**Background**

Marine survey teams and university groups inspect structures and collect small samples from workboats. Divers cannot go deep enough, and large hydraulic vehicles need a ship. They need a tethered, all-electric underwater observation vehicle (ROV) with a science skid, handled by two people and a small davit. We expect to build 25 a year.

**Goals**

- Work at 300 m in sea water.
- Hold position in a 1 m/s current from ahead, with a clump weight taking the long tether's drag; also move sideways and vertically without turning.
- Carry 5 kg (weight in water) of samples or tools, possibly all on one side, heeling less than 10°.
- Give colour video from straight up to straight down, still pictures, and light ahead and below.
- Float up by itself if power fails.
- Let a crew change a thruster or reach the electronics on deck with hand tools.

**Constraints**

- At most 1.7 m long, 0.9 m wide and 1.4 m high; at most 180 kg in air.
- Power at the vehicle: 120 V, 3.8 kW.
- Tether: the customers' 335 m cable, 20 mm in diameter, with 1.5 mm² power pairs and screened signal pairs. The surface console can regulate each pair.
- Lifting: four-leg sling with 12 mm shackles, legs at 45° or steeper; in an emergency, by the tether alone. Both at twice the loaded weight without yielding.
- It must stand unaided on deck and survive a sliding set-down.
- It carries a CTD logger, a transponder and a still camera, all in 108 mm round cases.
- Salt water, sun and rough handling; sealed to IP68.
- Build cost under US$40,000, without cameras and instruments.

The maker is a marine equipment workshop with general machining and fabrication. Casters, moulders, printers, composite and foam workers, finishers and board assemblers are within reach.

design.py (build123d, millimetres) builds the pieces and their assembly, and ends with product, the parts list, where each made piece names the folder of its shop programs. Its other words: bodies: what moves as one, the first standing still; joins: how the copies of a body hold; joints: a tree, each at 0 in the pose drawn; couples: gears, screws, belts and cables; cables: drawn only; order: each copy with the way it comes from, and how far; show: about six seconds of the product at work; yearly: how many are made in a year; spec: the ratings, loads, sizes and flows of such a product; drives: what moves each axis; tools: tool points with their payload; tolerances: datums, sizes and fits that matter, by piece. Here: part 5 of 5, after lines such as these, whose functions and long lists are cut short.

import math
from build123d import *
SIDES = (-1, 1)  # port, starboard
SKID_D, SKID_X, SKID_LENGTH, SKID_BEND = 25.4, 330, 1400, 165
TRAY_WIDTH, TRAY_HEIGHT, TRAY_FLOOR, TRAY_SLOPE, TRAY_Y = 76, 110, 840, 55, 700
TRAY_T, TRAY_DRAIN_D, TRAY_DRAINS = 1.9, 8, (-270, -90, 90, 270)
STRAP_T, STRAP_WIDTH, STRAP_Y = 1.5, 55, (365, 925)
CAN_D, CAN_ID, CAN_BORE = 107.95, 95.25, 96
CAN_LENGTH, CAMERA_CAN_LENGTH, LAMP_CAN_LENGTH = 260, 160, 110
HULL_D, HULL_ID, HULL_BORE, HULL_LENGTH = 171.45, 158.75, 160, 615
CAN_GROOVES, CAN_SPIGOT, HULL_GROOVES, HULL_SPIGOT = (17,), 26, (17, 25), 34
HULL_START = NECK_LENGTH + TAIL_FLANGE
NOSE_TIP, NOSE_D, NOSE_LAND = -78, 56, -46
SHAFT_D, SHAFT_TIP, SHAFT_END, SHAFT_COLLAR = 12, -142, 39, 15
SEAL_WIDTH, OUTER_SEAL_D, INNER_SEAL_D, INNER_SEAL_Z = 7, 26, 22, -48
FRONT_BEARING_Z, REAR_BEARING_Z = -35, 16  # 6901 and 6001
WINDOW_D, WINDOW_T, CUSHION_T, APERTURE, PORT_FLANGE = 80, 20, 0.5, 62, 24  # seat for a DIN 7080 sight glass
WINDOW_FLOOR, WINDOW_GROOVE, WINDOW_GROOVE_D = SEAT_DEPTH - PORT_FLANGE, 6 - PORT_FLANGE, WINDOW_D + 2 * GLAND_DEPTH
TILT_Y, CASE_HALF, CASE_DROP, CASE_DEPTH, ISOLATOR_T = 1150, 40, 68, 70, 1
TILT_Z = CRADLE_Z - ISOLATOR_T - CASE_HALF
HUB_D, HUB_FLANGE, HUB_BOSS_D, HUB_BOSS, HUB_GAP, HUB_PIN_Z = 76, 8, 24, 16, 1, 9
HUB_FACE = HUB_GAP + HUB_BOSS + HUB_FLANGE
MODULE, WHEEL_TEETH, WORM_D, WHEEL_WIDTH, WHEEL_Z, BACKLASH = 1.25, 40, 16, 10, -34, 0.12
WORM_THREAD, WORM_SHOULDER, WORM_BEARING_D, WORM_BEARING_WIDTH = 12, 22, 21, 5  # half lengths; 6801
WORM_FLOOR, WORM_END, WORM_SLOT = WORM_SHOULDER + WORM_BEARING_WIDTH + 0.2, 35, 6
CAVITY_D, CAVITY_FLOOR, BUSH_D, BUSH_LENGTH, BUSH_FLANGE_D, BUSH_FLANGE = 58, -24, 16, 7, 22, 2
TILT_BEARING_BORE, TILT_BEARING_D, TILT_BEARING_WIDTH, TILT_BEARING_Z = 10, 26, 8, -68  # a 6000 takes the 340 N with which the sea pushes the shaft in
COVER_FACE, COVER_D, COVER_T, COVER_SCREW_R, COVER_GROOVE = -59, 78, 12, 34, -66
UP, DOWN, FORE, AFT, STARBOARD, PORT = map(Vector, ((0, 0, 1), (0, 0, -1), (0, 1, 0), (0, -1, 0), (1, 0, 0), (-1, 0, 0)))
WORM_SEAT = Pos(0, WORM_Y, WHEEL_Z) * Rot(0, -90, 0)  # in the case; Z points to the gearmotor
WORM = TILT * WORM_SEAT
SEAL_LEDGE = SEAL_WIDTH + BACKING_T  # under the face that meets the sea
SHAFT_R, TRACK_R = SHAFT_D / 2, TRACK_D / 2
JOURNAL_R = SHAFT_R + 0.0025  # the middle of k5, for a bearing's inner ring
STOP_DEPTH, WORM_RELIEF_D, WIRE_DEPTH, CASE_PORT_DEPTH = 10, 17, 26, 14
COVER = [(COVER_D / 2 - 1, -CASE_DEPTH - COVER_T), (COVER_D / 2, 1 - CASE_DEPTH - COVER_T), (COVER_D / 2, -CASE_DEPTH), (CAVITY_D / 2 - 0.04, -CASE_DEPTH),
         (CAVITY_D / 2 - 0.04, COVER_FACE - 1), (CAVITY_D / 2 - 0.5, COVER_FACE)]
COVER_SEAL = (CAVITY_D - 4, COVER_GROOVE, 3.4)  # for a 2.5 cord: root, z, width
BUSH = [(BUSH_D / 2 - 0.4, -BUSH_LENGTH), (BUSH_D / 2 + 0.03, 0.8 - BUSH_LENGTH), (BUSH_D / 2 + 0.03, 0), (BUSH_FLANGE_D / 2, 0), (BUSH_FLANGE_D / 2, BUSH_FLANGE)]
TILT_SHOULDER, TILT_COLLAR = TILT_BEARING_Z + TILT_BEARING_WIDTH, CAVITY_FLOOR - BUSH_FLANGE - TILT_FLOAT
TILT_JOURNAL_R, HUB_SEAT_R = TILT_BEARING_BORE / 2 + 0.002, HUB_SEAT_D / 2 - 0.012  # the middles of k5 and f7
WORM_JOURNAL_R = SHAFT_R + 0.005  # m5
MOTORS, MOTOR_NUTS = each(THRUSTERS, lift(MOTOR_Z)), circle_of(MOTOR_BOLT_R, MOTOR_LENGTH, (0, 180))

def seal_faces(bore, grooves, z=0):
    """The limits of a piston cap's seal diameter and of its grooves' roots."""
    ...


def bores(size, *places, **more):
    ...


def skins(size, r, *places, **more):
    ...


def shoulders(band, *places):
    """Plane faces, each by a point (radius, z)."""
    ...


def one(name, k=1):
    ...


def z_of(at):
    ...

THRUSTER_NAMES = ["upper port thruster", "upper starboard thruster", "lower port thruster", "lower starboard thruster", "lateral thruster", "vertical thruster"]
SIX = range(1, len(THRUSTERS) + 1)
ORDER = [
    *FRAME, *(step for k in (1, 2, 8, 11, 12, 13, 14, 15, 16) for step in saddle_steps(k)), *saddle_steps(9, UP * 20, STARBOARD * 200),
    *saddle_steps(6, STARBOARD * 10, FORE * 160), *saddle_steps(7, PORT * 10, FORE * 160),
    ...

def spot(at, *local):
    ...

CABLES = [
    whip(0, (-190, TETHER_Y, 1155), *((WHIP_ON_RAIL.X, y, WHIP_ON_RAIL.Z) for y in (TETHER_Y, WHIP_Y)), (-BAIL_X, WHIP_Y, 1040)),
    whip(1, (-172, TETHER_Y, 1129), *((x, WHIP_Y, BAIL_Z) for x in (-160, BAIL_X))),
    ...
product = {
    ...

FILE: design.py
    "joints": [*({"name": name, "type": "hinge", "on": "frame", "moves": name, "at": at.position, "axis": z_of(at)} for name, at in zip(THRUSTER_NAMES, MOTORS)),
               {"name": "camera tilt", "type": "hinge", "on": "frame", "moves": "camera", "at": [0, TILT_Y, TILT_Z], "axis": STARBOARD, "range": [-90, 90]},
               {"name": "tilt worm", "type": "hinge", "on": "frame", "moves": "tilt worm", "at": WORM.position, "axis": z_of(WORM)}],
    "couples": [{"follows": "tilt worm", "drive": "camera tilt", "ratio": WHEEL_TEETH, "between": ["Worm-1", "Worm wheel-1"]}],
    "drives": [*({"joint": name, "by": [one("Thruster motor stator", k), one("Thruster motor armature", k)], "rated": 2.5, "peak": 5, "speed": 9000}
                 for k, name in zip(SIX, THRUSTER_NAMES)),
               {"joint": "camera tilt", "by": ["Tilt gearmotor-1", "Tilt gearmotor output-1"], "rated": 5, "peak": 7, "speed": 18}],
    "tolerances": {
        "Thruster nose": {"general": "ISO 2768-mK", "datums": [[0, CAN_D / 2 - 2, 0], [0, CAN_BORE / 2 - 0.05, 14]],
                          "features": [*bores("H7", FRONT_BEARING_Z + 4, REAR_BEARING_Z + 4, position=0.03), *bores("H8", NOSE_TIP + 4, INNER_SEAL_Z + 4),
                                       *seal_faces(CAN_BORE, CAN_GROOVES)]},
        **{name: {"general": "ISO 2768-mK", "features": features} for name, features in {
            "Can": bores("H8", 22, CAN_LENGTH - 22), "Camera can": bores("H8", 22, CAMERA_CAN_LENGTH - 22), "Short can": bores("H8", 22, LAMP_CAN_LENGTH - 22),
            "Hull tube": bores("H8", 22, HULL_LENGTH - 22), "Hull tail": bores("H8", 22) + seal_faces(HULL_BORE, HULL_GROOVES, HULL_START),
            "Hull bow cap": seal_faces(HULL_BORE, HULL_GROOVES), "End cap": seal_faces(CAN_BORE, CAN_GROOVES),
            "Port cap": [*seal_faces(CAN_BORE, CAN_GROOVES), *bores("H9", WINDOW_GROOVE + 2), *bores("H8", WINDOW_FLOOR - 6), *shoulders(0.1, (APERTURE / 2 + 4, WINDOW_FLOOR))],
            "Camera window": skins("h10", WINDOW_D / 2, WINDOW_T / 2),
            "Tilt bush": [*skins([-0.02, 0.02], BUSH[1][0], -BUSH_LENGTH / 2), *bores([-0.03, 0.03], -BUSH_LENGTH / 2),
                          *shoulders(0.03, (BUSH_D / 2 + 1, 0), (BUSH_D / 2 + 1, BUSH_FLANGE))],
            "Tilt hub": bores("H7", HUB_FACE - HUB_FLANGE)}.items()},
        # The tilt shaft then floats by 0.1 to 0.6, and the worm by 0.05 to 0.6
        "Tilt case": {"general": "ISO 2768-mK", "datums": [[0, -CASE_HALF, -CASE_DEPTH], [0, CAVITY_D / 2, COVER_GROOVE]],
                      "features": [*bores("H8", -4, -SEAL_LEDGE - 4, COVER_GROOVE), *bores("H7", CAVITY_FLOOR + 3, position=0.05), *shoulders(0.05, (BUSH_D, CAVITY_FLOOR)),
                                   {"at": spot(WORM_SEAT, 0, 0, WORM_SHOULDER + 2), "d": WORM_BEARING_D, "size": "H7", "ra": 0.8, "position": 0.06},
                                   *({"at": spot(WORM_SEAT, r, 0, z), "place": 0.03} for r, z in ((WORM_RELIEF_D / 2 + 1, -WORM_FLOOR), (WORM_BEARING_D / 2 + 2, CASE_HALF)))]},
        "Tilt cover": {"general": "ISO 2768-mK", "datums": [[0, COVER_SCREW_R, -CASE_DEPTH], [0, COVER[3][0], COVER_GROOVE - 2]],
                       "features": [*skins([-0.03, 0.03], COVER[3][0], COVER_GROOVE - 2), *skins([-0.03, 0.03], COVER_SEAL[0] / 2, COVER_GROOVE + 2),
                                    *bores("H7", TILT_BEARING_Z + 4, position=0.03), *shoulders(0.03, (TILT_BEARING_D / 2 - 1, TILT_BEARING_Z))]},
        "Tilt shaft": {"general": "ISO 2768-fH",
                       "features": [*skins("h7", SHAFT_R, -SEAL_LEDGE, ra=0.4), *skins([-0.003, 0.003], TILT_JOURNAL_R, TILT_BEARING_Z + 4, ra=0.4),
                                    *skins([-0.009, 0.009], HUB_SEAT_R, HUB_FACE - HUB_FLANGE), *shoulders(0.03, (SHAFT_R, TILT_SHOULDER), (SHAFT_D, TILT_COLLAR))]},
        "Worm": {"general": "ISO 2768-fH", "features": [*skins([-0.004, 0.004], WORM_JOURNAL_R, -WORM_SHOULDER - 2, WORM_SHOULDER + 2, ra=0.4),
                                                        *shoulders(0.02, *((SHAFT_R + 0.6, s * WORM_SHOULDER) for s in SIDES))]},
        "Propeller shaft": {"general": "ISO 2768-fH", "features": [*({"at": [0, JOURNAL_R, z + 3], "size": [-0.004, 0.004], "ra": 0.4} for z in (FRONT_BEARING_Z, REAR_BEARING_Z)),
                                                                   {"at": [0, TRACK_R, INNER_SEAL_Z], "size": "h7", "ra": 0.4}]}},
    "tools": [{"on": "Tray floor-2", "at": [SKID_X, TRAY_Y, STRAP_T + TRAY_T], "payload_kg": 5}],
    "cables": CABLES,
    "order": ORDER,
    "show": [{"light": True, "seconds": 0.5},
             {"move": {"vertical thruster": 1080, "camera tilt": -70}, "seconds": 1.5},
             {"move": {**{name: 1800 * (-1) ** k for k, name in enumerate(THRUSTER_NAMES[:4], 1)}, "camera tilt": 0}, "seconds": 2.5, "steady": True},
             {"move": {"lateral thruster": 1080, "camera tilt": 60}, "seconds": 1.5}],
    "spec": {"grams": 140000, "depth_m": 300, "volts": 120, "watts": 3800, "ip": 68, "use": "outdoor, wet, salt water"},
}
